Hi Marta, a rental firm wants a compact six-axis robot arm, complete with its controls. They let machine-tending cells to small workshops by the month, for loading, picking and packing, and would take 1,500 arms a year. Their customers aren't robot people. The arm will be driven into the end of its travel at full speed, leaned on and moved between sites. A crash like that may use up small wear pieces, but nothing bigger.

It has to reach 920 mm from the base axis to the wrist centre, carry up to 6 kg and weigh no more than 40 kg. Give it 300° of swing round the base, at least 110°/s on the three big axes and 240°/s on the wrist axes, and get it back to the same spot within 0.2 mm. Reckon on someone leaning on the tool flange with 250 N, sideways or down. An 18 mm bundle of hose and cable must pass through the middle of the flange. If the cell door opens or the power fails, the arm stops and holds its load up.

It bolts to the cell's table with four M8 on a 200 mm square, and everything, controls included, stands within 400 by 270 mm there. Tools fit on four M5 on a 40 mm circle, with two 5 mm pins 20 and 19 mm either side of centre. Power is a single-phase socket, 100 to 240 V, 1,200 W at most. The workshops are dry but dusty, 5 to 35 °C, and nobody will clean a filter. We're a machinery builder with our own foundry. We can't cut gears, and a small crew does all the assembly by hand.

The designer's answer:

**What the numbers ask of the joints**

The reach splits into 100 mm from the base axis to the shoulder joint (J2), 420 mm of upper arm and 400 mm of forearm. The flange lies 80 mm beyond the wrist centre. At full stretch 6 kg at the flange hangs 900 mm from J2: 59 N × 0.9 m = 53 N m. The arm's own weight adds an estimated 73 N m, so J2 must hold 126 N m. The elbow (J3) carries 59 N × 0.48 m = 28 N m, plus about 22 for forearm and wrist.

Returning within 0.2 mm at 920 mm means 0.75 arc minutes at the base. A planetary gearbox with 3 arc minutes of play would wander 0.8 mm. I therefore use strain-wave reducers on all six axes. Each has a crossed roller bearing that alone carries the next link.

**Where the electronics go**

The bolt square already claims over a third of the allowed table area. A separate box would have to share the rest and add cables that get pulled. The base casting is hollow anyway, so the controller goes inside. The 48 V supply stands on four cast ribs on the front wall, which lead its heat into the metal without a fan. One upright aluminium plate carries the boards and slides out with the rear panel.

**Ten cores instead of fifty-four leads**

Each motor needs six phase cores, two brake cores and an encoder cable. Six motors fed from the base would put 54 leads through J1. I give every motor its own amplifier, and a ten-core harness runs from one to the next.

The harness goes through the middle of J1 to J4. An ordinary motor in line with its reducer would block that hole, so each motor stands beside its joint and drives by a toothed belt. Acetal sleeves keep the cores off the spinning shafts. Behind each of these four joints the harness lies in a loose coil that shares the twist. At J1, 170° over about 1.18 m is 144° a metre; J4 is the tightest, at 200° over 0.64 m, or about 310°. The cores are rated for 360°.

**One arm at the side**

A forked upper arm would need a second bearing in line at both ends and a second cheek outside the shoulder. With crossed roller bearings one cheek is enough, if they bear the tilting moment given below. The upper arm stands on the right, while the forearm axis stays in the plane of the base axis. The J2 and J3 motors sit in a pod on its inner side, in width that the shoulder already takes. Their amplifiers stand under the outer cover, because plugs at the blind end of the pod couldn't be reached.

An open tray bends easily sideways. Two rails run from each hub to the pod, with ribs that rise 22.5 mm into the cover.

**Keeping the flange open**

A J6 motor behind the flange would block the hose and bring cables across J5. Instead the J5 and J6 motors both lie in the forearm. The J6 belt turns a shaft through the hollow J5 reducer, and a pair of mitre gears turns the drive onto the flange axis. The gears come as a lapped pair from a gear maker. A hardened steel sleeve with a 20 mm bore lines the way through, and a lip seal on its outside keeps the grease in. The price is that J6's motor must also turn whenever J5 moves.

**Motors and ratios**

- **J1:** 300 W, 182:1, 133 N m continuous and 204 peak, 119°/s. At 130:1 it would reach 166°/s, but its brake would slip at 195 N m, and someone who leans sideways on the flange asks for 250.
- **J2:** 300 W, 176:1, 130 and 204 N m, 122°/s. The next smaller reducer peaks at 107 N m, below the 126 needed.
- **J3:** 200 W, 153:1, 64 and 107 N m, 141°/s, against about 50 needed.
- **J4 to J6:** 100 W each, 81, 73 and 76:1, 16 to 18 N m continuous and 23 peak, 269°/s or more. With the load's centre 120 mm beyond the flange, J5 sees 59 N × 0.2 m = 12 N m.

At these speeds the motors turn at about 3,600 to 3,800 rpm, and they allow 4,500. Each has a spring-applied brake. At J2 it holds 1.5 N m × 60/34 × 100 = 265 N m, twice the load.

**Stops that survive a customer**

J1 to J3 have steel dogs that run into polyurethane buffers 1° past the range. J1 turns ±170°, which leaves 20° of the circle, while one buffer alone takes 27°. Its dog therefore slides in a track in the base between two pairs of buffers, and a lug on the shoulder pushes it. A buffer takes an estimated 34 J. J1 brings about 31 J to two of them, J2 28 J and J3 12 J to one each.

**How the pieces are made**

At 1,500 a year the six link housings are gravity die castings in A356, which suits our foundry. Milling such hollow shapes from solid would turn most of the metal into chips. General walls run from 5.5 mm in the forearm to 10 mm in the base, with draft, and metal is left on the faces that are machined. The upper arm's two reducer seats are bored in one set-up.

The five covers are moulded in PC-ABS, in general 2.5 mm thick. Their screws clamp steel limiters and no plastic. Panels and motor plates are laser-cut steel. Shafts are turned and ground C45, and pulleys are turned aluminium with grooves of a 2 mm round cutter, so no gear machine is needed. Dogs are milled from 42CrMo4, and buffers are sawn from bar. Reducers, belts, bearings, encoders, brakes, stators and rotors are bought.

**Putting it together by hand**

Motors and reducers are built as units on the bench. The J1 stop and reducer go into the base, and then the shoulder goes on, followed by its motor. The upper arm follows, and then the elbow, forearm and wrist as one group. Motor plates slide in slots to tension the belts. A 4 mm gauge pin dropped into notches in both rims sets each joint's zero. The harness is threaded and plugged in joint by joint, before each cover goes on, and each joint's final clip or tie is closed at mid-range with the cores untwisted.

**Check against the brief**

The changes called for below before release are not yet in the model: it still has J2's 300 W motor, the weaker brakes on J2, J4 and J5 and J4's full 400°, and it lacks J2's second rear buffer and dogs and buffers on J4 and J5.

- **Reach 920 mm:** met, 100 + 420 + 400.
- **6 kg:** missed at full stretch with the load's centre 120 mm beyond the flange, where J2 needs 59 × 1.02 + 73 = 133 N m and has 130. With it at the flange J2 needs 126, too close on an estimated weight to count as met even for slow moves; fast cycles want about 3 kg. Before release J2 needs a stronger motor, sized for fast cycles with 6 kg; its weight and current are still to be worked out.
- **40 kg:** to be tested; the estimate is about 38 kg, to which J2's stronger motor, the stronger brakes and the added end stops below still come.
- **Base swing 300°:** met, 340°.
- **Speeds:** met by motor and ratio, 119°/s at the slowest big axis and 269°/s at the slowest wrist axis; to be tested under load.
- **0.2 mm return:** to be tested.
- **250 N on the flange:** missed at full stretch. J2 reaches its reducer's peak at (204 − 73) / 0.9 = 146 N downward, or 87 N with 6 kg already in the gripper. Sideways, J1 reaches its reducer's peak at 204 N at 1 m, and its brake holds 1.5 N m × 60/33 × 100 = 273 N m. With the forearm level and the flange empty, J3 allows (107 − 22) / 0.48 = 177 N down. Those peaks are for repeated loads; for a rare one such reducers usually allow about 1.8 times as much, or 367 N m at J1 and J2, 193 at J3 and 41 at J4 and J5. With 6 kg held 120 mm beyond the flange, the lean asks for 250 N m at J1, 250 × 0.9 + 59 × 1.02 + 73 = 358 at J2, 250 × 0.48 + 59 × 0.6 + 22 = 177 at J3, and 250 × 0.08 + 12 = 32 at J4 and J5. The brakes of J1 and J3 hold that. Before release J2, J4 and J5 need stronger ones, of at least 2.1, 0.4 and 0.45 N m at the motor with these ratios, whose length and weight are still to be worked out, and the reducers' maker must confirm the rare limit at J2 and J3, where under a tenth is left on estimated weights. The same goes for the tilting moment on the bearings, at J1 at least 250 × 1 + 59 × 1.12 + 73 = 389 N m.
- **18 mm through the flange:** met, 20 mm. The user's hose needs its own loop past J5.
- **Stop and hold:** the brakes hold by calculation. Stopping, estimated at 0.34 s, is to be tested. What feeds the drives for that long after a power failure is still to be worked out.
- **Crash at full speed:** missed on J1 to J3 if the motors keep pushing. Their peak torque adds up to 204 × 8.6 / 61 = 29 J a buffer, so J1 brings 89 J against 68 and J2 57 against 34; J3 brings 32, and its falling weight up to 9 more, against 34. The drives must cut the current at first contact, because a further buffer gains only 5 J. Even then J2 brings up to 28 + 16 = 44 J to its rear stop, where the arm's weight pushes too, so it needs a second buffer there. Then all three are to be tested. Also missed on J4 and J5, which have no end stops and rely on limits in software. Before release both need dogs and buffers, and J4 must give up part of its 400°, because a fixed dog allows less than a full turn. The 12 mm deep track of J2 and J3 would break through the walls here, which are 10.5 mm thick at J4 and mostly 5.5 mm at J5, so the place of these stops and J4's new range are still to be worked out. J6 has no hard end to strike and no harness across it; only software keeps it from twisting the user's hose. Used buffers must be renewed, and that means taking the joint apart.
- **Table space 400 × 270 mm:** met, 333 × 240 mm over the pendant plug. The pendant itself isn't in the model and must still be chosen.
- **Bolt square and tool pattern:** met, four holes for M8 on a 200 mm square; four M5 on a 40 mm circle, and 5 mm pin holes 20 and 19 mm from the centre.
- **Moves between sites:** not shown; the model has no lifting points or transport lock. How the arm is lifted, and what shocks its brakes and reducers take, must be worked out.
- **Supply:** 21 A at 48 V is 1,008 W out, which leaves 192 W for losses; to be tested.
- **Dust and heat:** there is no filter to clean. The covers have 0.5 mm seams and are not sealed, so fine dust can enter. Its effect over the years and the base's temperature at 35 °C and a cold start at 5 °C are to be tested.

design.py (build123d, millimetres) builds the pieces and their assembly, and ends with product, the parts list, where each made piece names the folder of its shop programs. Its other words: bodies: what moves as one, the first standing still; joins: how the copies of a body hold; joints: a tree, each at 0 in the pose drawn; couples: gears, screws, belts and cables; cables: drawn only; order: each copy with the way it comes from, and how far; show: about six seconds of the product at work; stands: false if it is held, hung or bolted down; mounted: what a wall, door or bench holds; hosted: borne by the machine named in part_of; part_of: the larger machine; carries: the load of its use; yearly: how many are made in a year; spec: the ratings, loads, sizes and flows of such a product; drives: what moves each axis; tools: tool points with their payload. Part 1 of 4:

FILE: design.py
"""A six-axis arm with its controller in the base: 920 mm reach, 6 kg payload, 40 kg."""

import math
from bisect import bisect
from collections import defaultdict, namedtuple
from functools import cache
from itertools import accumulate

from build123d import *


# ---- Axes and pose. Each link is drawn with the upper arm upright and the forearm level.
J2_AHEAD, J2_HIGH = 100, 412
UPPER_ARM, FOREARM, HAND = 420, 400, 80
LEAN = 22
DRAFT = 1.5
COVER_WALL = 2.5

# ---- Base
BASE_R, BASE_REAR, BASE_EAVE, BASE_TOP, BASE_WALL = 92, -173, 209, 221, 10
NECK_R, NECK_TOP = 74.5, 259
NECK_SOFFIT = 239  # above it the neck is solid round the J1 reducer
FOOT_FRONT, FOOT_HALF, FOOT_HIGH, FOOT_RELIEF, FOOT_CORNER, FOOT_BLEND = 105, 116, 17, 3, 10, 8
DATUM_FRONT, DATUM_SIDE, DATUM_LONG = 110, 120, 100
FLOOR_BOLTS = [(x, y) for x in (80, -120) for y in (-100, 100)]  # M8 on a 200 square
FLOOR_HOLE, WASHER = 10, (8.4, 16, 1.6)
NICHE_WIDE, NICHE_HIGH, NICHE_DEEP = 43, 56, 3
BOTTOM_D, BOTTOM_THICK, BOTTOM_SEAT, BOTTOM_OPENING, BOTTOM_CIRCLE, BASE_FLOOR = 195, 2, 7, 160, 182, 16

# ---- Shoulder. Rows: z, rear x, front x, right y, left y, x of the right and left ridge, fullness of the four quarters.
SHOULDER_FOOT, SHOULDER_FACE, SHOULDER_WALL = 263, -75, 7.5
SHOULDER_ROWS = [
    (255, -74.5, 74.5, -74.5, 74.5, 0, 0, 2, 2, 2, 2),
    (270, -74.5, 75, -74.5, 74.5, 0, 0, 2, 2, 2, 2),
    (286, -74.5, 80, -75.5, 75, 10, 0, 2.3, 2, 2, 2.3),
    (300, -73.5, 90, -78, 76.5, 26, 2, 2.9, 2, 2, 2.9),
    (318, -69, 106, -82, 80, 50, 6, 3.7, 2.05, 2.05, 3.7),
    (336, -63, 127, -88, 85, 76, 14, 4.3, 2.1, 2.05, 4.3),
    (354, -55, 148, -97, 89, 100, 28, 4.6, 2.15, 2.05, 4.7),
    (375, -42, 165, -108, 91, 118, 54, 4.6, 2.3, 2.05, 5),
    (395, -27, 173, -116, 92, 126, 76, 4.5, 2.5, 2.1, 5),
    (412, -13, 175, -120, 92, 128, 88, 4.4, 2.7, 2.2, 5),
    (430, 3, 173, -120, 91, 126, 94, 4.3, 2.9, 2.4, 5),
    (446, 19, 167, -120, 89, 122, 97, 4.3, 3.2, 2.7, 5),
    (462, 37, 156, -120, 85, 116, 99, 4.5, 3.6, 3.2, 5),
    (475, 56, 141, -120, 78, 108, 100, 4.7, 4.1, 4, 5),
    (483, 76, 124, -120, 69, 103, 100, 5, 4.6, 4.7, 5),
    (486, 88, 112, -120, 62, 100, 100, 5, 5, 5, 5),
    (487, 96, 104, -120, 56, 100, 100, 5, 5, 5, 5),
]
SHOULDER_SEAM_Z, SHOULDER_SEAM_TILT = 441, 30
MOTOR_POST = 12  # four posts, faced from the J1 seat, carry the J1 motor

# ---- Upper arm, about J2. Outlines are circles (x, z, r) joined by tangents; a negative r is a hollow bend.
ARM_OUTLINE = [(0, 0, 75), (90, 243, -80), (0, 424, 60.5), (37.5, 245, 150)]
ARM_INNER_OUTLINE = [(0, 0, 74.3), (90, 243, -80.7), (0, UPPER_ARM, 58), (37.5, 245, 149.3)]
ARM_SEAM, ARM_INNER, ARM_WALL = -114, -88, 6
ARM_FLOOR, ARM_RIM, ARM_RIM_END, HUB_ROOM = 9, 12, 380, {"J2": 46, "J3": 38}
# From each hub to the motors' pod, two rails stiffen the tray sideways; their ribs rise into the cover and follow its crown. Outer face: height over the seam, inset.
# Spans: along the belt, where the rails begin, and where the ribs rise, reach their height, leave it and end
RIB_OUTSIDE, RIB_INSIDE, RIB_SPANS = [(0, 19), (17.5, 19.5), (22.5, 27.5)], 32, {"J2": (-32, -28, 0, 132, 144), "J3": (-18, 8, 28, 126, 138)}
ARM_BOARDS, BOARD_LIFT, BOARD_POST = {"J2": 86, "J3": 70}, 15, 7  # the amplifiers of J2 and J3 stand over their belts, in reach under the cover
ARM_CLIPS = [(11, -62, -80), (-97, 212, -171), (31, 461, 50)]  # the harness's clips, given like the cover's screws
ARM_CROWN = [(-2, -0.3), (4, 0.9), (10, 4.5), (16, 10), (22, 17.5), (27, 26.5), (30.7, 36), (32.3, 46)]  # height over the seam, inset
J2_FACE, J3_FACE, J2_HUB_R, J3_HUB_R = -77, -68, 73.8, 57.4
BULGE_R, BULGE_LOW, BULGE_HIGH = 56, (-39, 174), (-50, 253)
BULGE_END, BULGE_SLANT = 47, 8  # its end face at mid height
# Rows: y, inset, stretch of both ends, share of the slant
BULGE_ROWS = [(-90, 0, 44, 0), (-86, 0, 25, 0), (-79, 0, 12, 0), (-68, 0.3, 4, 0), (-52, 0.8, 0.5, 0), (-30, 1.4, 0, 0.3), (-6, 2, 0, 0.7), (14, 2.7, 0, 1),
              (26, 4.5, 0, 1), (36, 10, 0, 1), (43, 18, 0, 1), (46, 26, 0, 1), (BULGE_END, 34, 0, 1)]

# ---- Elbow and forearm, about J3. Rows: x, right y, left y, half height, y of the ridge, fullness left and right.
ELBOW_FRONT, ELBOW_FACE, ELBOW_WALL, ELBOW_BLEND = 95, -66, 6, 8
ELBOW_ROWS = [
    (-95, -20, -12, 4, -16, 2, 2), (-93, -29, 1, 17, -14, 2.2, 2), (-87, -37, 22, 30, -11, 2.5, 2), (-77, -45, 48, 42, -6, 2.7, 2),
    (-66, -51, 75, 49, -4, 2.7, 2), (-56, -54.5, 93, 53.5, -2, 2.6, 2), (-42, -58, 101.4, 57.5, 0, 2.5, 2), (-20, -60, 100, 60, 0, 2.5, 2), (10, -60, 94, 60, 0, 2.4, 2),
    (54, -60, 79, 60, 0, 2.25, 2), (ELBOW_FRONT, -60, 60, 60, 0, 2, 2), (103, -60, 56, 60, 0, 2, 2),
]
ELBOW_SEAM_X, ELBOW_SEAM_TURN = -42, 45
FOREARM_REAR, FOREARM_WALL = 96.5, 5.5
FOREARM_ROWS = [
    (88, -60, 60, 60, 0, 2, 2), (100, -60, 60, 60, 0, 2, 2), (122, -63, 60.5, 60, 0, 2.2, 2.2), (152, -72, 62, 60, 0, 2.7, 3), (182, -89, 64, 60, 0, 3.2, 4.2),
    (215, -95, 65, 60, 0, 3.6, 5.4), (270, -95, 65, 59.5, 0, 3.6, 5.8), (330, -95, 65, 57.5, 0, 3.6, 6), (385, -95, 65, 56.5, 0, 3.6, 6), (402, -95, 65, 56.5, 0, 3.6, 6),
    (418, -95, 65, 53.5, 0, 3.6, 6), (432, -94.5, 65, 46.5, 0, 3.6, 6), (443, -91, 65, 36.5, 0, 3.6, 6), (450, -85, 65, 25.5, 0, 3.6, 6), (454, -77, 65, 15, 0, 3.6, 6), (455.5, -68, 65, 6, 0, 3.6, 6),
]
TONGUE_FACE, RIGHT_SEAM, LEFT_SEAM, RIGHT_COVER_REAR, LEFT_COVER_REAR = -57, -70, 35, 156, 101
SCOOP_LOW, SCOOP_HIGH = (334, TONGUE_FACE + 30, 30), (251, 50, -20)  # the two bends of the hollow that the wrist swings in
SCOOP_CROWN = [(0, 0), (20, 0.8), (38, 2.6), (50, 5), (57, 9), (63, 17)]  # height, set-back

# ---- Wrist, about the wrist centre
DRUM_R, DRUM_FACE, DRUM_BACK, DRUM_EDGE = 55, -56, -15, 15
BARREL_R, BARREL_FRONT, BARREL_REAR, BARREL_WAIST_R, BARREL_EDGE = 45, 74, 10, 39, 15
WRIST_BLEND = 6
WRIST_ROOM_R, WRIST_ROOM_BACK, WRIST_ROOM_REAR, SLEEVE_BOSS, SLEEVE_BOSS_END, SLEEVE_FOOT = 30.5, -19.4, 14.5, 30, 20.5, 12

# ---- Tool flange: four M5 on 40 and two 5 H7 pin holes
FLANGE_R, FLANGE_RIM, FLANGE_BORE, FLANGE_CLOCK = 45, 4.5, 24, 7
TOOL_CIRCLE, TOOL_PINS, TOOL_PIN = 40, [(20, 0), (-19, 0)], 5
OUTER_TOOL_CIRCLE, OUTER_PINS = 70, (115, 295)

# ---- Covers. Screws: x and y on the seam, and the way in which the recess opens
SEAM_GAP, SCREW_SEAT, RECESS_R, POST_R, FOOT_R, BOSS_R, BOSS_LONG = 0.5, 3, 4.7, 6.8, 4.4, 5.5, 16
# Each screw clamps a flanged limiter against the casting, and no plastic. Its bore is wide for M4: the long cover shrinks and warms by 0.4 more than its casting.
COVER_HOLE, LIMITER_BORE, LIMITER_FLANGE, LIMITER_GRIP = 6.4, 5, (8.5, 0.6), 0.08
ARM_SCREWS = [(50, 439, 16), (28, 340, -18), (2, 246, -2), (34, 121, 16), (64, -20, -18), (-50, 439, 163), (-76, 357, 163), (-104, 255, 176), (-84, 105, -171), (-50, -45, -138)]
SHOULDER_SCREWS = [(47, -57, 0), (45, 55, 8), (-68, 79, 99), (-86, -60, -90), (-167, 0, 180)]
ELBOW_SCREWS = [(99, -28, -40), (99, 28, 40), (-47, 0, 180)]
RIGHT_SCREWS = [(x, way * z, way * turn) for x, z, turn in ((182, 44, 109), (297, 49, 90), (413, 45, 70)) for way in (1, -1)]
LEFT_SCREWS = [(x, way * z, way * 90) for x, z in ((110, 42), (182, 49), (256, 49)) for way in (1, -1)]
SHOULDER_CHEEK, CHEEK_WALL = -69, 11  # the casting's wall at J2 runs all round; the cover ends against it
LAMP_WIDE, LAMP_THICK, LAMP_PROUD, LAMP_LED_R = 50, 4, 2, 49

# ---- M4 holes for accessories
ACCESSORY_PITCH, ACCESSORY_DEEP = 20, 7
ARM_PADS = [(57, 403, -18), (72, 20, 16), (-59, 439, 163), (-74, -12, -171)]
ARM_PAD_LONG, ARM_PAD_WIDE, ARM_PAD_HIGH = 30, 12, 1
BASE_PAD_X, BASE_PAD_Z = -50, 55
FOREARM_PADS, FOREARM_TOP = [(150, -10), (150, 10), (120, 0)], 60.5
ELBOW_PAD, ELBOW_PAD_TURN = (76.5, 70.5), 25
DRUM_HOLES = [(x, z) for x in (-5, -15) for z in (-34, 34)]
FOOT_DOWELS, FOOT_DOWEL, EARTH_SPOT = [(64, -105), (64, 105)], 8, (-156, 108)

# ---- Threads
PITCH = {2.5: 0.45, 3: 0.5, 4: 0.7, 5: 0.8}
CLEAR = {2.5: 2.9, 3: 3.4, 4: 4.5, 5: 5.5}
CLINCH_HOLE, CLINCH_NUT = {3: 4.2, 4: 5.4}, {3: (6.3, 1.5), 4: (7.9, 2)}
DRILL_POINT, COUNTERSINK = 140, 6.72  # the countersink is that of ISO 10642 M3
LOCK_WASHERS, LOCK_THICK = {3: (3.2, 5.5), 4: (4.3, 7)}, 0.5  # ribbed, under screws that clamp only a sheet: bore and outside, and the height when pressed flat
STOCK = 1  # left on cast faces that are machined
BEARING_GRIP, BEARING_PLAY, WAVE_WASHER = 0.008, 0.02, 1  # a pressed ring (m5); a bonded or sliding one; fitted height of the washer that preloads it
LEAD_IN, BORE_EDGE, FIT = 0.5, 0.3, 0.03  # chamfer of large and small bores; play of a pilot, off the spigot

Reducer = namedtuple("Reducer", "size outside gap flange body long outer_circle ring inner_circle inner_count screw spigot shoulder shaft bore wall teeth_from tip boss grams")
REDUCER_25 = Reducer(25, 110, 6, 12, 88, 42, 100, 85, 74, 8, 5, 62, 4.5, 34, 26, 10, 31, 40.6, 118, (1050, 750, 330))
REDUCER_20 = Reducer(20, 90, 5, 13, 72, 36, 81, 70, 62, 8, 4, 54, 4.5, 34, 26, 10, 31, 40.6, 102, (620, 470, 290))
REDUCER_17 = Reducer(17, 80, 4, 10, 64, 26, 72, 60, 52, 12, 3, 46, 3, 30, 24, 5, 9.5, 16.5, 92, (390, 250, 120))
REDUCERS = {r.size: r for r in (REDUCER_25, REDUCER_20, REDUCER_17)}
OUTER_COUNT, CLOCK_PIN, CLOCK_PIN_LONG, SEAL_CORD, SEAL_CHAMFER = 8, 3, 3, 1, 1.35
CLOCK_FLOAT, CLOCK_DEEP = 0.3, 4  # of the slot for a ring's clocking pin: radial room to each side, and depth
J1_FACE, J5_FACE, J6_FACE = 271, -60, 68.5
BACK_PILOT, BACK_RIM, BACK_SEAL, BACK_GROOVE = 50, 1.5, 32, (1.4, 0.8)  # on the rear cover: a rim that centres quill or sleeve, and an O-ring's groove
SLEEVE_WALL, SLEEVE_FLANGE, SLEEVE_FLANGE_D, SLEEVE_CIRCLE, SLEEVE_DRAFT, SLEEVE_PROUD = 1.6, 2, 49.5, 40, 0.5, 3
SLEEVE_FLATS = 47  # across two flats on the flange; the gate's vestige stands on one, clear of the reducer's rim

# ---- End stops of J1 to J3
# Just past each end of the range, a steel dog runs into a buffer that lies in a curved track. At J2 and J3 the dog is screwed into the link that holds the outer ring,
# and the track is in the upper arm. J1 turns too far for that: its track is in the base, and the dog slides there between two pairs of buffers when the shoulder's lug meets its nose.
# A buffer, of 74 Shore D, takes 34 J over 8.6 mm at up to 5.4 kN, and is renewed after a crash. At top speed, stretched out with 6 kg, J1 brings 31 J, J2 28 and J3 12.
RANGES = {"J1": (-170, 170), "J2": (-160, 65), "J3": (-51, 190), "J4": (-200, 200), "J5": (-125, 125), "J6": (-360, 360)}  # from the upright pose
Stop = namedtuple("Stop", "turn long r deep buffers slides")  # the dog's place and length in degrees; the track's outer radius and depth; the buffers at each end
STOPS = {"J1": Stop(0, 52, 67.5, 14.5, 2, True), "J2": Stop(-137.5, 26, 67.5, 12, 1, False), "J3": Stop(20.5, 32, 53.5, 12, 1, False)}
OVERRUN, STOP_PLAY, TRACK_WIDE, TRACK_CORNER, ROOT_ROUND = 1, 0.5, 12.5, 2, 0.5  # degrees past the range; room round the dog
BUFFER, BUFFER_MITRE = (31, 10, 12), 13  # length of its outer side, width, height
DOG_SUNK, DOG_FIT, DOG_SADDLE, DOG_SCREW_PITCH, DOG_BOSS = 6, 0.1, (17, 6), 8.4, (10, 22)  # the saddle takes the screws' heads: length, height over the face; the boss: radius, depth
NOSE_R, NOSE_LONG, NOSE_HIGH, PLINTH_LONG, SLIDE_TRAVEL, SKIRT_ROOM = 63.5, 7.5, 13, 13, 17, 2  # of the sliding dog; lengths and travel in degrees
NECK_RING, NECK_RING_CIRCLE, NECK_RING_SCREWS = 3, 141.5, [way * turn for turn in (10, 30, 60, 100, 150) for way in (1, -1)]  # the black ring that shuts the J1 track

# ---- Zero notches: with a joint at its zero, a 4 mm gauge pin drops into the notches of both rims. The way they face, and the pin's distance from the axis
NOTCHES = {"J1": (180, 72.5), "J2": (45, 72), "J3": (270, 55.5), "J4": (90, 58), "J5": (270, 52.5), "J6": (270 - FLANGE_CLOCK, 44)}
NOTCH_WIDE, NOTCH_DEEP = 4, 3

# ---- The harness: ten torsion-rated robot cores of 0.75 mm2
BUS_CORE, BUNDLE_R, TIE_WIDE, TIE_THICK = 1.7, 3.5, 4, 1
TIES = {"J1": ("Cable tie 60", 90, 2), "J4": ("Cable tie 40", 0, 2), "J6": ("Wrist cable tie", 180, 1)}  # on these motors: the side of the frame, and the bundles that lie there
# Behind each of J1 to J4, a coil about the axis takes up the turn. That of J1 is a flat spiral, which lies on the bottom cover inside the floor's opening; those of J2 and J3 wind tighter on their long swing.
# From the axis outward: radius and its growth a turn; distance behind the reducer's face and its growth a turn; the angle at which it starts; turns, negative if clockwise as seen from the pulley
Coil = namedtuple("Coil", "r spread behind pitch start turns")
COILS = {"J1": Coil(27, 16, J1_FACE - BOTTOM_SEAT - BUNDLE_R, 0, 55, -2.5), "J2": Coil(30, 0, 152, -11, 225, 2), "J3": Coil(36, 2, 48, 9, 45, 2), "J4": Coil(34, 0, 41, 14, 135, -2)}
COIL_LUG_AT, COIL_LUG_R, COIL_LUG_HIGH = (-8, -72), 5, 12  # on the base's wall, over the floor's opening; under it a clip holds the outer end of the J1 spiral

# ---- Servo motors, along z from the front face
Motor = namedtuple("Motor", "watts square corner circle screw shield spigot frame stator air bearing core shaft pilot brake teeth_from teeth_wide hub slots grams")
MOTOR_300 = Motor(300, 60, 5, 70, 4, 10, 2, 56, 54, 30, (10, 26, 8), 13, 8, 30, 24, 12, 9.6, 18, ((-15, -39), (-15, 39), (15, -39), (15, 39)), (520, 170, 330))
MOTOR_200 = MOTOR_300._replace(watts=200, frame=42, grams=(370, 120, 330))
MOTOR_100 = Motor(100, 40, 4, 46, 3, 6, 1.5, 36, 36, 20, (8, 16, 5), 10, 7, 20, 18, 9.5, 7, 14, ((8, -29), (8, 29)), (150, 30, 120))
MOTORS = {m.watts: m for m in (MOTOR_300, MOTOR_200, MOTOR_100)}
MOTOR_TAIL, SHAFT_FLAT, BOND, LEAD_HOLE, LEAD_BUSH_BORE = 7, 0.5, 0.04, 6, 4.4
MOTOR_PLATE, SLOT_TRAVEL, EAR_R, SHIELD_PILOT, PINION_FROM = 3, 3, 7, 2, 3.5
BRAKE_FLANGE, ENCODER_D, ENCODER_HIGH, ENCODER_CIRCLE, ENCODER_POST = 3, 36, 9, 28, 4
AMPLIFIER, BOARD = (44, 62), 1.6

# ---- Belt stages of 3 mm pitch (HTD 3M), in stock lengths
BELT_PITCH, PITCH_LINE, BELT_BACK, PULLEY_RIM, RIM_THICK = 3, 0.38, 1.2, 1.6, 1
GROOVE_D, GROOVE_DEEP, TIP_ROUND = 2, 1.3, 0.3  # the groove is that of a 2 mm cutter, 0.15 wider than the standard one
SET_SCREWS = (0, 90)  # each hub is bonded to its shaft, and has one set screw on the flat and one across it
# way: from the joint's axis to its motor; facing: the motor stands opposite the reducer; turn: of the motor about its shaft;
# step: the belt runs that much further out, and its two rims change sides, so that the pinion's stays clear of the cover
Drive = namedtuple("Drive", "reducer ratio motor pinion wheel belt way facing step turn", defaults=[0, 0])
DRIVES = {
    "J1": Drive(REDUCER_25, 100, MOTOR_300, 33, 60, 86, 13, True, turn=180),  # so geared, its brake holds a 250 N lean at 1 m
    "J2": Drive(REDUCER_25, 100, MOTOR_300, 34, 60, 167, 102.6, False, turn=90),
    "J3": Drive(REDUCER_20, 100, MOTOR_200, 34, 52, 159, -106.7, False, turn=90),
    "J4": Drive(REDUCER_17, 50, MOTOR_100, 27, 44, 61, 0, True, turn=-90),
    "J5": Drive(REDUCER_17, 50, MOTOR_100, 30, 44, 140, 180, False),
    "J6": Drive(REDUCER_17, 51, MOTOR_100, 27, 40, 167, 180, False, step=9),
}

# ---- The J6 train through the wrist, whose room is packed with grease
# The mitres come from a gear maker as a matched pair: cut, case hardened, ground in bore and back, and lapped together.
MITRE_MODULE, MITRE_TEETH, MITRE_FACE, MITRE_RIM, MITRE_BACK, MITRE_LAND, MITRE_BACKLASH = 1.5, 34, 6, 26, 30.5, 1.5, 0.06
CROSS_SHAFT, CROSS_SEAT, CROSS_BEARING, QUILL_D, QUILL_BORE, QUILL_FLANGE, QUILL_END, PRESS = 8, 7, (8, 16, 5), 23, 13, 2.5, 17, 0.02
CROSS_MIDDLE, CROSS_FLAT, SHIM = 10, 7, 0.3  # a shim behind each mitre is chosen to set the mesh
FLANGE_SLEEVE_D, FLANGE_SLEEVE_BORE, SLEEVE_SHORT = 22, 20, 0.3
LIP_SEAL, SEAL_FROM, SEAL_NOSE = (22, 30, 4), 21.8, 36  # the seal turns with the driven mitre, on the fixed sleeve

# ---- The controller. Places on the rear panel are seen from behind: across to the right, and up.
PANEL, PANEL_HALF, PANEL_LOW, PANEL_RIM = 2, 90, 4, 12
PANEL_SCREWS = [(0, 10), (0, 214), *((way * u, v) for u, v in ((84, 10), (84, 79), (84, 149), (79, 207)) for way in (1, -1))]
Socket = namedtuple("Socket", "at nose proud deep screws")
SOCKETS = {
    "pendant": Socket((-60, 149), (26, 26, 13), 48, 14, []),
    "stop": Socket((-27, 171), (7.9, 38.4, 2.5), 6.8, 8, [(0, -23.52), (0, 23.52)]),  # D-sub, 25 poles, shell size B of IEC 60807
    "signal": Socket((-25, 107.5), (9, 67, 0.5), 3, 9, []),
    "inlet": Socket((-49, 49), (27, 20, 2), 2, 20, [(-20, 0), (20, 0)]),  # IEC 60320 C14
}
D_SUB_FLANGE, D_SUB_BACK, D_SUB_CUT, D_SUB_SLANT, D_SUB_PITCH, D_SUB_HOLE = (12.5, 53, 0.8), (10, 40, 2.5), (11.4, 42.5, 3.3), 10, (2.84, 2.77), 3.2
JACK_POST, JACK_THREAD, JACK_STUD, NUT = (4.75, 6), (2.845, 0.635, 4.5), 7, (5.5, 2.4)  # the plug locks to two posts with a 4-40 UNC thread; each has an M3 stud and a nut
LIGHTS, LIGHT_D, LIGHT_SCREWS = [(36, 91), (36, 104), (50, 91), (50, 104), (50, 117), (50, 129)], 3, [(43, 83), (43, 137)]
PORTS = {"reset": (176, 7.5, 8), "memory": (162, 14.5, 7), "computer": (141, 12, 11), "network": (118, 16, 13.5)}  # height over the floor, width, height over the board
RESET_PLUNGER, RESET_BODY, RESET_PINS, RESET_HOLE = 3.5, (3.25, 6.85), 5.85, 4.5  # a right-angled PTS645 switch; body and pins are counted from the plunger's tip, which is flush with the panel
SLOT_AT, SLOT_COVER, SLOT_SCREW_PITCH, THIN_SHEET = (-6, 56), (26, 66), 56, 1
SOCKET_FLANGE, PENDANT_NUT = 6, (30, 7)  # the nut: across its flats, and its height
SIGNAL_PITCH, SIGNAL_BLOCKS, SIGNAL_BARB = 2.54, [(-14, 14), (19.5, 10)], 0.7  # each block: its middle, and its pairs of poles; 48 poles take 24 inputs, 16 outputs and 8 commons
CORD_CLIP, CORD, CLIP_REACH = (-59, 112), 9, 13
INLET_COVER, INLET_TABS, INLET_TAB = (54, 38, 33), [(11, 27), (-19, -27)], 12
PAD_FRONT, PAD_REAR, PAD_INNER = 48, -93, 68  # the four pads that stand on the floor
CARRIER_Y, CARRIER_THICK, CARRIER_BEND, CARRIER_FRONT, CARRIER_LOW, CARRIER_TOP = -12, 2, 2, -4, 24, 206
CARRIER_FOOT, CARRIER_SCREWS, CARRIER_LIP, CARRIER_LIP_SPAN = 19, [(24, 40), (24, 190)], 12, (-158, -88)
STANDOFF, EARTH_STUD, EARTH_LUG, RING_THICK, RING_LONG = 8, (-159, 70), (-70, 88, -10), 0.8, 14
CONTROL_AT, CONTROL_BOARD, CONTROL_HOLES = (-97, 138), (150, 104), [(x, y) for x in (-42, 70) for y in (-47, 47)]
POWER_AT, POWER_BOARD, POWER_HOLES = (-85, 151), (140, 90), [(x, y) for x in (-65, 65) for y in (-40, 40)]
Unit = namedtuple("Unit", "at size holes")
SUPPLY = Unit((62, 106), (165, 95, 42), [(x, y) for x in (-72, 72) for y in (-38, 38)])  # upright on the base's front wall
SUPPLY_SOLE, SUPPLY_RIBS, SUPPLY_RIB = 4, (-72, -24, 24, 72), 20  # its heat goes through four ribs into the casting
FILTER = Unit((-95, 60), (62, 44, 30), [(-24, 0), (24, 0)])
RESISTOR = Unit((-42, 52), (49, 48, 26), [(-15, -18), (15, 18)])
CARRIER_CLIP, HARNESS_REACH = (-9, 104), 9

# ---- Plugs on the boards: x, y of the middle of the mouth, and the height over the board at which the cable leaves
AMPLIFIER_PLUGS = {"in": (-10.5, 32.5, 4), "out": (10.5, 32.5, 4), "motor": (0, -32.5, 4), "brake": (-11, -30, 2), "lamp": (-18, -30, 2), "encoder": (13, -30, 2)}
POWER_PLUGS = {"supply": (-52, -35, 12), "resistor": (46, -37, 10), "cut-out": (56.5, -37, 8), "arm": (71.5, -22, 4), "control": (71.5, 14, 4), "lights": (-50, 39, 8)}
CONTROL_PLUGS = {"power": (76.5, -19, 4), "stop": (-24, -47, 8), "pendant": (5, -47, 8), "signal": (12, 25, 10)}
PORT_PEGS = {"network": [(-67, 5.7, 3.25), (-63.95, 7.75, 1.6)], "memory": [(-67.7, 6.55, 2.3)], "computer": [(-67.7, 6, 2.3)]}  # x, half the span, diameter
SUPPLY_CORE, MAINS_CORE, PLUG_DEEP, PLUG_LONG = 3.2, 2.2, 6, 7
BUS_COLUMNS, MOTOR_COLUMNS, CONTROL_COLUMNS = 5, 3, 10  # Micro-Fit 3.0 headers, each of two rows
FUSE_AT, FUSE_PEG = (-50, -22), (6.4, -1.25)


# ======================================================================== outlines and lofts

def polar(r, degrees, centre=(0, 0)):
    return centre[0] + r * math.cos(math.radians(degrees)), centre[1] + r * math.sin(math.radians(degrees))


def bolt_circle(across, count, start=None):
    start = 180 / count if start is None else start
    return [polar(across / 2, start + k * 360 / count) for k in range(count)]


def tangent_way(a, b):
    """The direction of the outward normal on the tangent from circle a to circle b."""
    return math.degrees(math.atan2(b[1] - a[1], b[0] - a[0]) - math.acos((a[2] - b[2]) / math.dist(a[:2], b[:2])))


def chain(circles, inset=0):
    """A closed outline, anticlockwise round circles (x, y, r) that tangents join; a negative r is a hollow bend."""
    circles, edges = [(x, y, r - inset) for x, y, r in circles], []
    for before, this, after in zip(circles[-1:] + circles, circles, circles[1:] + circles[:1]):
        start, end = tangent_way(before, this), tangent_way(this, after)
        sweep = (end - start) % 360 if this[2] > 0 else -((start - end) % 360)
        edges.append(Edge.make_three_point_arc(*(polar(this[2], start + sweep * f, this) for f in (0, 0.5, 1))))
        edges.append(Edge.make_line(polar(this[2], end, this), polar(after[2], end, after)))
    return Wire(edges)


def sector(inner, outer, half):
    """A length of a ring between two radii, which reaches the angle `half` to each side of +x."""
    turns = (-half, 0, half)
    return Wire([Edge.make_three_point_arc(*(polar(outer, turn) for turn in turns)), Edge.make_line(polar(outer, half), polar(inner, half)),
                 Edge.make_three_point_arc(*(polar(inner, -turn) for turn in turns)), Edge.make_line(polar(inner, -half), polar(outer, -half))])


def section(s, u0, u1, v0, v1, ridge0, ridge1, *fullness):
    """Four quarters of superellipses at height s (fullness 2 is an ellipse, 6 nearly square); the full ones lean in from v = 0 by the draft."""
    points = []
    for k in range(48):
        turn = (52.5 + 7.5 * k) % 360
        cos, sin = polar(1, turn)
        n, ridge, v = fullness[int(turn // 90)], ridge1 if sin > 0 else ridge0, v1 if sin > 0 else -v0
        r, u = (abs(cos) ** n + abs(sin) ** n) ** (-1 / n), u1 - ridge if cos > 0 else ridge - u0
        lean = min(math.tan(math.radians(DRAFT)) * min(n - 2, 1) * v, u / 4) * r * abs(sin)
        points.append(Vector(ridge + (u - lean) * r * cos, v * r * sin, s))
    return Wire([Edge.make_spline(points, periodic=True, parameters=list(range(49)))])


def faired(rows, count):
    """Rows at even steps, on curves that pass through the given ones and never overshoot them."""
    steps = [math.hypot(b[0] - a[0], max(abs(q - p) for p, q in zip(a[1:5], b[1:5]))) for a, b in zip(rows, rows[1:])]
    rates = [[(q - p) / h for p, q in zip(a, b)] for a, b, h in zip(rows, rows[1:], steps)]
    slopes = [rates[0], *([2 * p * q / (p + q) if p * q > 0 else 0 for p, q in zip(a, b)] for a, b in zip(rates, rates[1:])), rates[-1]]
    run, out = [0, *accumulate(steps)], []
    for i in range(count):
        k = min(bisect(run, i * run[-1] / (count - 1)), len(steps)) - 1
        t, h = (i * run[-1] / (count - 1) - run[k]) / steps[k], steps[k]
        out.append([(1 + 2 * t) * (1 - t) ** 2 * a + t * (1 - t) ** 2 * h * p + t * t * (3 - 2 * t) * b + t * t * (t - 1) * h * q
                    for a, b, p, q in zip(rows[k], rows[k + 1], slopes[k], slopes[k + 1])])
    return out


def sculpted(rows, wall, plane, count=34):
    """A smooth solid through rows along the plane's normal, or with a wall the room inside it."""
    if wall:
        fine, rows = faired(rows, 900), []
        for row in fine[::9] + fine[-2:]:
            near = [(other, math.sqrt(wall ** 2 - (other[0] - row[0]) ** 2)) for other in fine if abs(other[0] - row[0]) < wall]
            u0, v0 = (max(other[i] + reach for other, reach in near) for i in (1, 3))
            u1, v1 = (min(other[i] - reach for other, reach in near) for i in (2, 4))
            if fine[0][0] + wall < row[0] < fine[-1][0] - wall and min(u1 - u0, v1 - v0) > 6:
                rows.append([row[0], u0, u1, v0, v1, *(u0 + (u1 - u0) * (x - row[1]) / (row[2] - row[1]) for x in row[5:7]), *row[7:]])
    return Solid.make_loft([plane * section(*row) for row in faired(rows, count)])


def along_x(rows):
    """Rows of a link that is symmetric about its horizontal plane, in full."""
    return [(x, right, left, -high, high, ridge, ridge, n_left, n_right, n_right, n_left) for x, right, left, high, ridge, n_left, n_right in rows]


def side(y):
    """The plane at y, with x forward and its own y up; it looks toward -y."""
    return Plane.XZ.offset(-y)


def block(x0, x1, y0, y1, z0, z1):
    return Solid.make_box(x1 - x0, y1 - y0, z1 - z0, Plane((x0, y0, z0)))


def rod(d, z0, z1, at=(0, 0), d1=None):
    """A cylinder along z, or a cone that ends at the diameter d1."""
    plane = Plane((*at, z0))
    return Solid.make_cylinder(d / 2, z1 - z0, plane) if d1 is None else Solid.make_cone(d / 2, d1 / 2, z1 - z0, plane)


# ======================================================================== skins: each link's outer body, or with a wall its room

SHOULDER_SEAM = Plane((J2_AHEAD, 0, SHOULDER_SEAM_Z), x_dir=(1, 0, 0), z_dir=(0, 0, 1)).rotated((0, -SHOULDER_SEAM_TILT, 0))
ELBOW_SEAM = Plane((ELBOW_SEAM_X, 0, 0), x_dir=(*polar(1, ELBOW_SEAM_TURN), 0), z_dir=(*polar(1, ELBOW_SEAM_TURN + 90), 0))
LEFT_SEAM_PLANE = Plane((0, LEFT_SEAM, 0), x_dir=(1, 0, 0), z_dir=(0, 1, 0))


def base_outline(r, rear):
    return Wire([Edge.make_three_point_arc((0, -r), (r, 0), (0, r)), Edge.make_line((0, r), (rear, r)), Edge.make_line((rear, r), (rear, -r)), Edge.make_line((rear, -r), (0, -r))])


@cache
def base_skin():
    """The D-shaped body with its chamfered, crowned top, the neck and the foot; the die parts on y = 0."""
    rear = BASE_REAR - 2
    with BuildPart() as body:
        extrude(Face(base_outline(BASE_R, rear - 40)).moved(Pos(0, 0, FOOT_RELIEF + 3)), BASE_TOP + 3 - FOOT_RELIEF - 3)
        chamfer(body.edges().group_by(Axis.Z)[-1].filter_by(lambda e: e.center().X > rear), BASE_TOP + 3 - BASE_EAVE)
        fillet(body.edges().filter_by(lambda e: abs(e.center().Z - BASE_EAVE) < 0.01), 6)
        with BuildSketch(Plane.YZ.offset(rear)):
            ridge = BASE_TOP + BASE_R * math.tan(math.radians(1))
            Polygon((-100, 0), (100, 0), (100, BASE_TOP - 0.2), (0, ridge), (-100, BASE_TOP - 0.2), align=None)
        extrude(amount=300, mode=Mode.INTERSECT)
        with BuildSketch(Plane.XZ):
            with BuildLine():
                Polyline((NECK_R, BASE_TOP + 9), (NECK_R, NECK_TOP + 3), (0, NECK_TOP + 3), (0, BASE_EAVE), (NECK_R + 12, BASE_EAVE), (NECK_R + 3, BASE_TOP + 2))
                RadiusArc((NECK_R + 3, BASE_TOP + 2), (NECK_R, BASE_TOP + 9), 10)
            make_face()
        revolve(axis=Axis.Z)
    with BuildPart() as foot:
        with BuildSketch(Plane.XY.offset(-2)) as plan:
            Polygon((rear, -FOOT_HALF), (FOOT_FRONT - 2, -FOOT_HALF), (FOOT_FRONT, 0), (FOOT_FRONT - 2, DATUM_SIDE), (rear, DATUM_SIDE), align=None)
            fillet(plan.vertices().filter_by(lambda v: abs(v.Y) > 1), FOOT_CORNER)
            half = DATUM_LONG / 2
            Polygon((FOOT_FRONT - 4, -half - 5), (DATUM_FRONT - 1, -half), (DATUM_FRONT, 0), (DATUM_FRONT - 1, half), (FOOT_FRONT - 4, half + 5), align=None)
            Polygon((-half - 5, 1 - FOOT_HALF), (-half, -DATUM_SIDE), (half, -DATUM_SIDE), (half + 5, 1 - FOOT_HALF), align=None)
        extrude(amount=FOOT_HIGH + 10)
        with BuildSketch(Plane.YZ):
            Polygon((-125, -2), (125, -2), (125, FOOT_HIGH), (0, FOOT_HIGH + 2.2), (-125, FOOT_HIGH), align=None)
        extrude(amount=200, both=True, mode=Mode.INTERSECT)
        add(body.part)
        fillet(foot.edges(Select.NEW).filter_by(lambda e: FOOT_HIGH < e.center().Z < FOOT_HIGH + 3 and e.center().X > rear + 1), FOOT_BLEND)
        for x, y in FLOOR_BOLTS[2:]:  # niches that clear the rear bolts
            with BuildSketch(Plane((x, math.copysign(BASE_R + 1, y), (NICHE_HIGH + FOOT_HIGH + 0.7) / 2), x_dir=(1, 0, 0), z_dir=(0, -y, 0))) as niche:
                RectangleRounded(NICHE_WIDE, NICHE_HIGH - FOOT_HIGH - 0.7, 4)
            extrude(niche.sketch, NICHE_DEEP + 1, taper=20, mode=Mode.SUBTRACT)
            extrude(niche.sketch, -FOOT_BLEND, taper=-1, mode=Mode.SUBTRACT)
    return foot.part


@cache
def shoulder_skin(wall=0):
    return sculpted(SHOULDER_ROWS, wall, Plane.XY)


@cache
def arm_plate(wall=0, floor=0):
    """The tray of the upper arm, from its seam to its inner face."""
    return Solid.make_loft([side(ARM_SEAM - 2 - floor / 7) * chain(ARM_OUTLINE, wall), side(ARM_INNER - floor) * chain(ARM_INNER_OUTLINE, wall)], ruled=True)


@cache
def arm_bulge(wall=0):
    """The pod for the J2 and J3 motors; it follows the arm's bend and flares into the tray."""
    (x0, z0), (x1, z1), wires = BULGE_LOW, BULGE_HIGH, []
    for y, inset, stretch, slant in BULGE_ROWS:
        r, root, crown = BULGE_R + stretch / 40, max(0, -68 - y) / 22, max(0, y - 14) / (BULGE_END - 14)
        circles = [(x0 + stretch / 4.5, z0 - 0.8 * stretch, r + 1 + stretch / 10), (x1 + BULGE_R + 60.5, z1 - 16, -60), (x1 + stretch / 5, z1 + stretch, r), (x1, z1 - 2, r)]
        turn = Pos(0, y - wall * max(root * ARM_FLOOR / ARM_WALL, crown), (z0 + z1) / 2) * Rot(BULGE_SLANT * slant, 0, 0) * Pos(0, 0, -(z0 + z1) / 2)
        wires.append(turn * (Plane.XZ * chain(circles, inset + wall * math.sqrt(1 - 0.8 * crown ** 2))))
    return Solid.make_loft(wires)


@cache
def arm_crown(wall=0):
    """The body of the long cover, standing on its seam."""
    wires, top = [], ARM_CROWN[-1][0]
    for high, inset in ARM_CROWN:
        lean = math.asin(math.sqrt(max(high, 0) / top))
        wires.append(Pos(0, 0, high - wall * math.sin(lean)) * chain(ARM_OUTLINE, inset + wall * math.cos(lean)))
    return Solid.make_loft(wires)


@cache
def elbow_skin(wall=0):
    return sculpted(along_x(ELBOW_ROWS), wall, Plane.YZ, 30)


def scoop(wall=0):
    """The hollow beside the forearm's tongue, in which the wrist swings."""
    wires = []
    for high, back in [(-h, b) for h, b in SCOOP_CROWN[:0:-1]] + SCOOP_CROWN:
        (x0, y0, r0), (x1, y1, r1), lean = SCOOP_LOW, SCOOP_HIGH, abs(high) * math.tan(math.radians(1))
        circles = [(x0 - back, y0 - lean, r0), (500, y0 - lean, r0), (500, 130, 10), (x1 - 50 - back, 120, 10), (x1 - back, y1, r1)]
        wires.append(Pos(0, 0, high) * chain(circles, -wall))
    return Solid.make_loft(wires)


@cache
def forearm_skin(wall=0):
    return sculpted(along_x(FOREARM_ROWS), wall, Plane.YZ, 40).cut(scoop(wall))


@cache
def wrist_skin():
    """A drum about J5 and a barrel about J6, blended."""
    with BuildPart() as wrist:
        with BuildSketch() as drum:
            Polygon((0, DRUM_FACE - 3), (0, DRUM_BACK), (-DRUM_R, DRUM_BACK - 1.2), (-DRUM_R, DRUM_FACE - 3), align=None)
            fillet(drum.vertices().group_by(Axis.X)[0].sort_by(Axis.Y)[-1], DRUM_EDGE)
        revolve(axis=Axis.Y)
        with BuildSketch() as barrel:
            with BuildLine():
                Polyline((BARREL_FRONT + 3, BARREL_R), (BARREL_FRONT + 3, 0), (BARREL_REAR, 0), (BARREL_REAR + 1, BARREL_WAIST_R - 3))
                TangentArc((BARREL_FRONT + 3, BARREL_R), (BARREL_REAR + 1, BARREL_WAIST_R - 3), tangent=(-1, 0))
            make_face()
            fillet(barrel.vertices().filter_by(lambda v: v.Y > 1).sort_by(Axis.X)[0], BARREL_EDGE)
        revolve(axis=Axis.X)
        fillet(wrist.edges().filter_by(GeomType.BSPLINE), WRIST_BLEND)
    return wrist.part


# ======================================================================== frames and features that several pieces share

# A joint's frame stands on its reducer's inner ring and looks toward the pulley. JOINTS: the frame in the link that holds
# the inner ring, and in the link that holds the outer ring.
J4_FRAME = Plane((ELBOW_FRONT, 0, 0), x_dir=(0, 1, 0), z_dir=(-1, 0, 0)).location
J6_FRAME = Plane.YZ.offset(J6_FACE).location * Rot(0, 0, FLANGE_CLOCK)
JOINTS = {
    "J1": (Pos(0, 0, J1_FACE), Pos(0, 0, J1_FACE)),
    "J2": (side(J2_FACE).location, side(J2_FACE).location * Pos(J2_AHEAD, J2_HIGH)),
    "J3": (side(J3_FACE).location * Pos(0, UPPER_ARM), side(J3_FACE).location),
    "J4": (J4_FRAME, J4_FRAME),
    "J5": (side(J5_FACE).location * Pos(FOREARM, 0), side(J5_FACE).location),
    "J6": (J6_FRAME, J6_FRAME),
}
FLIP = Rot(180, 0, 0)
SUPPLY_FRAME = Plane((SUPPLY.at[0], 0, SUPPLY.at[1]), x_dir=(0, 0, 1), z_dir=(-1, 0, 0)).location
PANEL_FRAME = Plane((BASE_REAR, 0, 0), x_dir=(0, -1, 0), z_dir=(-1, 0, 0)).location
Tapped = namedtuple("Tapped", "place d deep through", defaults=[False])


def pitch_r(teeth):
    return teeth * BELT_PITCH / math.tau


def centres(drive):
    """The distance between the two pulleys, at which the belt is taut."""
    free, step = (drive.belt - (drive.pinion + drive.wheel) / 2) * BELT_PITCH, pitch_r(drive.wheel) - pitch_r(drive.pinion)
    return (free + math.sqrt(free ** 2 - 8 * step ** 2)) / 4


def belt_frame(joint):
    """On the driven pulley's axis, where its teeth begin; x points to the motor. The J6 belt runs about the J5 axis."""
    drive = DRIVES[joint]
    return JOINTS["J5" if joint == "J6" else joint][0] * Pos(0, 0, drive.reducer.teeth_from + drive.step) * Rot(0, 0, drive.way)


def motor_frame(joint):
    """On the motor's front face; x points to the driven pulley."""
    drive = DRIVES[joint]
    at = belt_frame(joint) * Pos(centres(drive), 0) * Rot(0, 0, 180)
    return (at * Pos(0, 0, drive.motor.teeth_wide) * FLIP if drive.facing else at) * Pos(0, 0, -drive.motor.teeth_from)


def plate_seat(joint):
    """On the face that the motor's plate is screwed to, looking at the screws' heads."""
    return motor_frame(joint) * Pos(0, 0, MOTOR_PLATE) * FLIP if DRIVES[joint].facing else motor_frame(joint)


def turned(points):
    """The solid that a half section (r, z) sweeps about z."""
    return Solid.revolve(Face(Wire.make_polygon([(r, 0, z) for r, z in points])), 360, Axis.Z)


def tap_drill(d):
    return round(d - PITCH[d], 2)


def drilled_deep(d, deep):
    return deep + 3 * PITCH[d]


@cache
def tapped_hole(d, deep, through=False):
    """Down from z = 0; a blind one ends in its drill's point."""
    if through:
        return rod(d, -deep, 0.4)
    r, end = tap_drill(d) / 2, drilled_deep(d, deep)
    return turned([(0, 0.4), (d / 2, 0.4), (d / 2, -deep), (r, -deep), (r, -end), (0, -end - r / math.tan(math.radians(DRILL_POINT / 2)))])


def tapped(holes):
    return [hole.place * tapped_hole(*hole[1:]) for hole in holes]


def threads(holes):
    return [{"male": False, "d": h.d, "pitch": PITCH[h.d], "from": list(h.place.position), "to": list((h.place * Pos(0, 0, -h.deep)).position)} for h in holes]


def stadium(x, y, turn, r, z0, z1, reach=30, draft=0):
    """A round-ended prism that runs out from (x, y) in the direction turn, and widens upward by the draft."""
    circles, grow = [(x, y, r), (*polar(reach, turn, (x, y)), r)], (z1 - z0) * math.tan(math.radians(draft))
    if draft:
        return Solid.make_loft([Pos(0, 0, z0) * chain(circles), Pos(0, 0, z1) * chain(circles, -grow)], ruled=True)
    return Solid.extrude(Pos(0, 0, z0) * Face(chain(circles)), (0, 0, z1 - z0))


def seat_deep(reducer):
    return reducer.gap + reducer.flange


def outer_holes(joint):
    r = DRIVES[joint].reducer
    return [Tapped(JOINTS[joint][1] * Pos(x, y, -seat_deep(r)), r.screw, r.screw + 4.5) for x, y in bolt_circle(r.outer_circle, OUTER_COUNT)]


def outer_boss(joint, front):
    """The ring of metal behind a reducer's outer ring, up to front."""
    r = DRIVES[joint].reducer
    return JOINTS[joint][1] * rod(r.boss, -seat_deep(r) - r.screw - 9.5, front)


def outer_core(joint):
    r = DRIVES[joint].reducer
    step, wide, bore = STOCK - seat_deep(r), r.outside / 2 - STOCK, r.body / 2 - STOCK
    return JOINTS[joint][1] * turned([(0, 10), (wide, 10), (wide, step), (bore, step), (bore, step - 17), (0, step - 17)])


def clock_frame(joint, outer):
    """Where a ring's clocking pin enters its link, looking out of the link; x points away from the axis."""
    r = DRIVES[joint].reducer
    return JOINTS[joint][outer] * (Pos(r.outer_circle / 2, 0, -seat_deep(r)) if outer else Pos(r.inner_circle / 2, 0) * FLIP)


def clock_slot(joint, outer):
    """The pilot alone centres the ring; the pin bears only on the two flanks of this radial slot."""
    return clock_frame(joint, outer) * stadium(-CLOCK_FLOAT, 0, 0, CLOCK_PIN / 2, -CLOCK_DEEP, 1, reach=2 * CLOCK_FLOAT)


def outer_seat(joint, deep=16):
    """What is machined for a reducer's outer ring: recess, H7 pilot bore, the O-ring's chamfer, clocking slot and threads."""
    r = DRIVES[joint].reducer
    step, wide, bore = -seat_deep(r), r.outside / 2 + 0.5, r.body / 2
    bored = turned([(0, 10), (wide, 10), (wide, step), (bore + SEAL_CHAMFER, step), (bore, step - SEAL_CHAMFER), (bore, step - deep), (0, step - deep)])
    return [JOINTS[joint][1] * bored, clock_slot(joint, True), *tapped(outer_holes(joint))]


def spot_face_r(reducer):
    return reducer.inner_circle / 2 + reducer.screw + 1


def inner_core(joint):
    r = DRIVES[joint].reducer
    return JOINTS[joint][0] * rod(r.spigot - 2 * STOCK, -10, r.wall + 5)

def inner_seat(joint):
    """What is machined for a reducer's inner ring: H7 bore, the face under the screws' heads, their holes and the clocking slot."""
    r = DRIVES[joint].reducer
    bore, wide = r.spigot / 2, spot_face_r(r)
    bored = turned([(0, -1), (bore + LEAD_IN + 1, -1), (bore, LEAD_IN), (bore, r.wall), (wide, r.wall), (wide, r.wall + 3), (0, r.wall + 3)])
    holes = [rod(CLEAR[r.screw], -1, r.wall + 1, at) for at in bolt_circle(r.inner_circle, r.inner_count)]
    return [*(JOINTS[joint][0] * cut for cut in (bored, *holes)), clock_slot(joint, False)]


def rim_faces(joint):
    """Along the joint's axis, the faces in which the inner ring's link and the outer ring's link end."""
    return {"J1": (SHOULDER_FOOT - J1_FACE, NECK_TOP - J1_FACE), "J2": (0, J2_FACE - SHOULDER_FACE), "J3": (0, J3_FACE - ELBOW_FACE), "J4": (0, ELBOW_FRONT - FOREARM_REAR),
            "J5": (J5_FACE - TONGUE_FACE, J5_FACE - DRUM_FACE), "J6": (HAND - FLANGE_RIM - J6_FACE, BARREL_FRONT - J6_FACE)}[joint]


def rim_frame(joint, outer):
    """In one of these faces, looking out of its link."""
    return JOINTS[joint][outer] * Pos(0, 0, rim_faces(joint)[outer]) * (Location() if outer else FLIP)


def notch_frame(joint, outer):
    turn, r = NOTCHES[joint]
    return rim_frame(joint, outer) * Rot(0, 0, turn if outer else -turn) * Pos(r, 0)


def zero_notch(joint, outer):
    return notch_frame(joint, outer) * stadium(0, 0, 0, NOTCH_WIDE / 2, -NOTCH_DEEP, 1, reach=NOTCH_WIDE)


def stop_frame(joint):
    """In the face of the link that carries the dog; x points to the dog's middle."""
    return rim_frame(joint, True) * Rot(0, 0, STOPS[joint].turn)


def dog_radii(joint):
    return DRIVES[joint].reducer.outside / 2 + 0.8, STOPS[joint].r - STOP_PLAY


@cache
def dog_plan(joint, grow=0, inward=0):
    """The dog's outline, or with some play that of its seat, which is open to the reducer's recess."""
    inner, outer = dog_radii(joint)
    with BuildSketch() as plan:
        add(Face(sector(inner - inward, outer + grow, STOPS[joint].long / 2 + math.degrees(grow / outer))))
        fillet(plan.vertices().group_by(Axis.X)[-1], TRACK_CORNER + grow)
    return plan.face()


def dog_screws(joint):
    r = sum(dog_radii(joint)) / 2
    return [polar(r, way * math.degrees(math.asin(DOG_SCREW_PITCH / 2 / r))) for way in (1, -1)]


def dog_holes(joint):
    return [Tapped(stop_frame(joint) * Pos(x, y, -DOG_SUNK), 4, 9.2) for x, y in dog_screws(joint)]


def dog_boss(joint):
    return stop_frame(joint) * stadium(sum(dog_radii(joint)) / 2, 0, 0, DOG_BOSS[0], -DOG_BOSS[1], 0, reach=8)


def dog_seat(joint):
    """The pocket whose end walls take the blow, and the threads that hold the dog down in it."""
    return [stop_frame(joint) * Solid.extrude(Pos(0, 0, 1) * dog_plan(joint, DOG_FIT, 4), (0, 0, -DOG_SUNK - 1)), *tapped(dog_holes(joint))]


def buffer_r(joint):
    """How far a buffer's outer side lies from the axis, with its corners at the track's wall."""
    return math.sqrt((STOPS[joint].r - 0.1) ** 2 - (BUFFER[0] / 2) ** 2)


def buffer_half(joint):
    """Half the angle that a buffer takes up."""
    long, wide, _ = BUFFER
    return math.degrees(math.atan2(long / 2 - wide * math.tan(math.radians(BUFFER_MITRE)), buffer_r(joint) - wide))


def track_half(joint):
    stop, (low, high) = STOPS[joint], RANGES[joint]
    return stop.long / 2 + 2 * stop.buffers * buffer_half(joint) + (0 if stop.slides else (high - low) / 2 + OVERRUN)


def track_frame(joint):
    """In the face that the track is cut in, looking out of it; x points to the track's middle."""
    middle = sum(RANGES[joint]) / 2 * (1 if joint == "J3" else -1)
    return stop_frame(joint) if STOPS[joint].slides else JOINTS[joint][0] * Rot(0, 0, STOPS[joint].turn + middle) * FLIP


def buffer_frames(joint):
    stop = STOPS[joint]
    return [track_frame(joint) * Rot(0, 0, way * (track_half(joint) - (2 * k + 1) * buffer_half(joint))) * Pos(buffer_r(joint), 0, -stop.deep) for way in (1, -1) for k in range(stop.buffers)]


@cache
def stop_track(joint):
    """Its square ends back the buffers; the cutter runs on past their outer corners."""
    stop, half = STOPS[joint], track_half(joint)
    with BuildPart() as track:
        with BuildSketch(Plane.XY.offset(-stop.deep)) as plan:
            add(Face(sector(stop.r - TRACK_WIDE, stop.r, half)))
            fillet(plan.vertices().sort_by_distance((0, 0, 0))[:2], TRACK_CORNER)
            with Locations([polar(stop.r - TRACK_CORNER - 0.05, way * half) for way in (1, -1)]):
                Circle(TRACK_CORNER)
        extrude(amount=stop.deep + 1)
    return track_frame(joint) * track.part


def stop_lug():
    """Inside the shoulder's skirt, it fills the angle that the nose of the J1 dog may not enter."""
    half, low = 180 - RANGES["J1"][1] - OVERRUN - NOSE_LONG / 2, rim_faces("J1")[0] + STOP_PLAY
    return JOINTS["J1"][0] * Rot(0, 0, STOPS["J1"].turn + 180) * Solid.extrude(Pos(0, 0, low) * Face(sector(dog_radii("J1")[0] + 0.2, NECK_R - 3, half)), (0, 0, SKIRT_ROOM + 1 - low))


def neck_screws():
    return [polar(NECK_RING_CIRCLE / 2, turn) for turn in NECK_RING_SCREWS]


def neck_holes():
    return [Tapped(stop_frame("J1") * Pos(*at), 3, 8) for at in neck_screws()]


def plate_holes(joint):
    return [Tapped(plate_seat(joint) * Pos(x, y), 4, 8.5) for x, y in DRIVES[joint].motor.slots]


def plate_lugs(joint, long):
    """Lugs under the motor's plate, which run out to the wall."""
    return [plate_seat(joint) * stadium(x, y, math.copysign(90, y), 5, -long, STOCK, 40) for x, y in DRIVES[joint].motor.slots]


def section_at(solid, plane):
    return (solid & Face.make_rect(900, 900, plane)).faces().sort_by(SortBy.AREA)[-1].outer_wire()


def cover_holes(seam, screws):
    return [Tapped(seam.location * Pos(x, y), 4, 8) for x, y, _ in screws]


def cover_bosses(seam, screws, long=BOSS_LONG, proud=3):
    return [seam * stadium(x, y, turn, BOSS_R, -long, proud) for x, y, turn in screws]


# ======================================================================== castings: hull less core, then what is machined

@cache
def base_hull():
    with BuildPart() as hull:
        add(base_skin())
        for way in (1, -1):
            with BuildSketch(Plane((BASE_PAD_X, way * (BASE_R - 1), BASE_PAD_Z), x_dir=(0, 0, 1), z_dir=(0, way, 0))):
                SlotCenterToCenter(ACCESSORY_PITCH, 11)
            extrude(amount=2, taper=20)
        add([stadium(x, y, math.copysign(90, y), WASHER[1] / 2 + 0.3, FOOT_HIGH, FOOT_HIGH + FOOT_BLEND + 1) for x, y in [*FLOOR_BOLTS, EARTH_SPOT]], mode=Mode.SUBTRACT)  # level seats for the bolts
    return hull.part


@cache
def base_core():
    """The room for the controller, open to the rear, below and above; two ribs in its ceiling guide the carrier, and four in front bear the supply."""
    r, ceiling, rim, half = BASE_R - BASE_WALL, BASE_TOP - BASE_WALL, BASE_REAR + PANEL_RIM, BASE_R - PANEL_RIM - 2
    with BuildPart() as core:
        extrude(Face(base_outline(r, rim)).moved(Pos(0, 0, BASE_FLOOR)), ceiling - BASE_FLOOR)
        chamfer(core.edges().group_by(Axis.Z)[-1].filter_by(lambda e: e.center().X > rim + 1), 9)
        add([rod(2 * (NECK_R - BASE_WALL), ceiling - 10, NECK_SOFFIT), rod(2 * r - 19, ceiling - 1, ceiling + 12, d1=2 * (NECK_R - BASE_WALL) - 1)])
        add([block(rim - 1, CARRIER_LIP_SPAN[1], y, y + 5, CARRIER_TOP - 7, BASE_TOP) for y in (CARRIER_Y - CARRIER_THICK - 6, CARRIER_Y - CARRIER_THICK + CARRIER_LIP + 1)], mode=Mode.SUBTRACT)
        add([block(x - 26, x + 26, math.copysign(r, y) - NICHE_DEEP, math.copysign(r, y) + NICHE_DEEP, 0, NICHE_HIGH + 5) for x, y in FLOOR_BOLTS[2:]], mode=Mode.SUBTRACT)
        add([SUPPLY_FRAME * block(x - SUPPLY_RIB / 2, x + SUPPLY_RIB / 2, -r, r, -r, 0) for x in SUPPLY_RIBS], mode=Mode.SUBTRACT)
        with BuildSketch(Plane.YZ.offset(rim)):
            top = CARRIER_TOP + 2
            Polygon((-half, BASE_FLOOR), (half, BASE_FLOOR), (half, top - 16), (half - 16, top), (16 - half, top), (-half, top - 16), align=None)
        extrude(amount=-PANEL_RIM)
        add(PANEL_FRAME * stadium(*EARTH_LUG[:2], 180, 7, EARTH_LUG[2] - 13, EARTH_LUG[2]), mode=Mode.SUBTRACT)
        add([block(BASE_REAR - 20, BASE_REAR, -125, 125, -10, BASE_TOP + 10), outer_core("J1"), rod(2 * NECK_R + 10, NECK_TOP + STOCK, J1_FACE + 10),
             rod(BOTTOM_OPENING, -5, BASE_FLOOR + 1), rod(BOTTOM_D, -5, BOTTOM_SEAT - STOCK), block(BASE_REAR - 20, DATUM_FRONT + 5, -125, 125, -15, -STOCK)])
        add(stadium(*COIL_LUG_AT, -90, COIL_LUG_R, BASE_FLOOR, BASE_FLOOR + COIL_LUG_HIGH, reach=BASE_WALL), mode=Mode.SUBTRACT)
    return core.part


def panel_holes():
    return [Tapped(PANEL_FRAME * Pos(u, v), 4, 7.2) for u, v in PANEL_SCREWS] + [Tapped(PANEL_FRAME * Pos(*EARTH_LUG), 4, 8.5)]


def supply_holes():
    return [Tapped(SUPPLY_FRAME * Pos(*at), 4, 9.5) for at in SUPPLY.holes]


def bottom_holes():
    return [Tapped(Pos(x, y, BOTTOM_SEAT) * FLIP, 3, 5.5) for x, y in bolt_circle(BOTTOM_CIRCLE, 6, 0)]


def base_pad_holes():
    return [Tapped(Pos(BASE_PAD_X, way * (BASE_R + 1), BASE_PAD_Z + step * ACCESSORY_PITCH / 2) * Rot(-90 * way, 0, 0), 4, BASE_WALL + 1.5, True) for way in (1, -1) for step in (1, -1)]


def earth_holes():
    return [Tapped(Pos(*EARTH_SPOT, 0) * FLIP, 4, FOOT_HIGH + 0.5, True)]


def coil_clip_hole():
    return Tapped(Pos(*COIL_LUG_AT, BASE_FLOOR + STOCK) * FLIP, 3, 7)


@cache
def make_base():
    with BuildPart() as base:
        add(base_hull())
        add(base_core(), mode=Mode.SUBTRACT)
        add([block(-200, 200, -130, 130, -5, 0), block(PAD_REAR, PAD_FRONT, -130, 130, -1, FOOT_RELIEF), block(-200, 200, -PAD_INNER, PAD_INNER, -1, FOOT_RELIEF),
             rod(BOTTOM_D + 2, -1, BOTTOM_SEAT), coil_clip_hole().place * rod(2 * COIL_LUG_R + 2, 0, 2 * STOCK)], mode=Mode.SUBTRACT)
        add([rod(2 * NECK_R + 10, NECK_TOP, J1_FACE), *outer_seat("J1"), stop_track("J1"), zero_notch("J1", True)], mode=Mode.SUBTRACT)
        add([rod(FLOOR_HOLE, -1, FOOT_HIGH + 1, at) for at in FLOOR_BOLTS] + [rod(FOOT_DOWEL, -1, FOOT_HIGH + 2, at) for at in FOOT_DOWELS], mode=Mode.SUBTRACT)
        add(tapped(panel_holes() + supply_holes() + bottom_holes() + base_pad_holes() + earth_holes() + neck_holes() + [coil_clip_hole()]), mode=Mode.SUBTRACT)
    return base.part


def shoulder_opening(gap=0):
    """Where the shoulder's cover lies, on its seam; the side toward the J2 wall leans by the draft."""
    y, lean = SHOULDER_CHEEK + gap, 70 * math.tan(math.radians(2))
    return Solid.extrude(Face(Wire.make_polygon([(-195, y, gap), (-195, 105, gap), (-195, 105, 70), (-195, y - lean, 70)])), (265, 0, 0))


@cache
def shoulder_hull():
    return shoulder_skin()
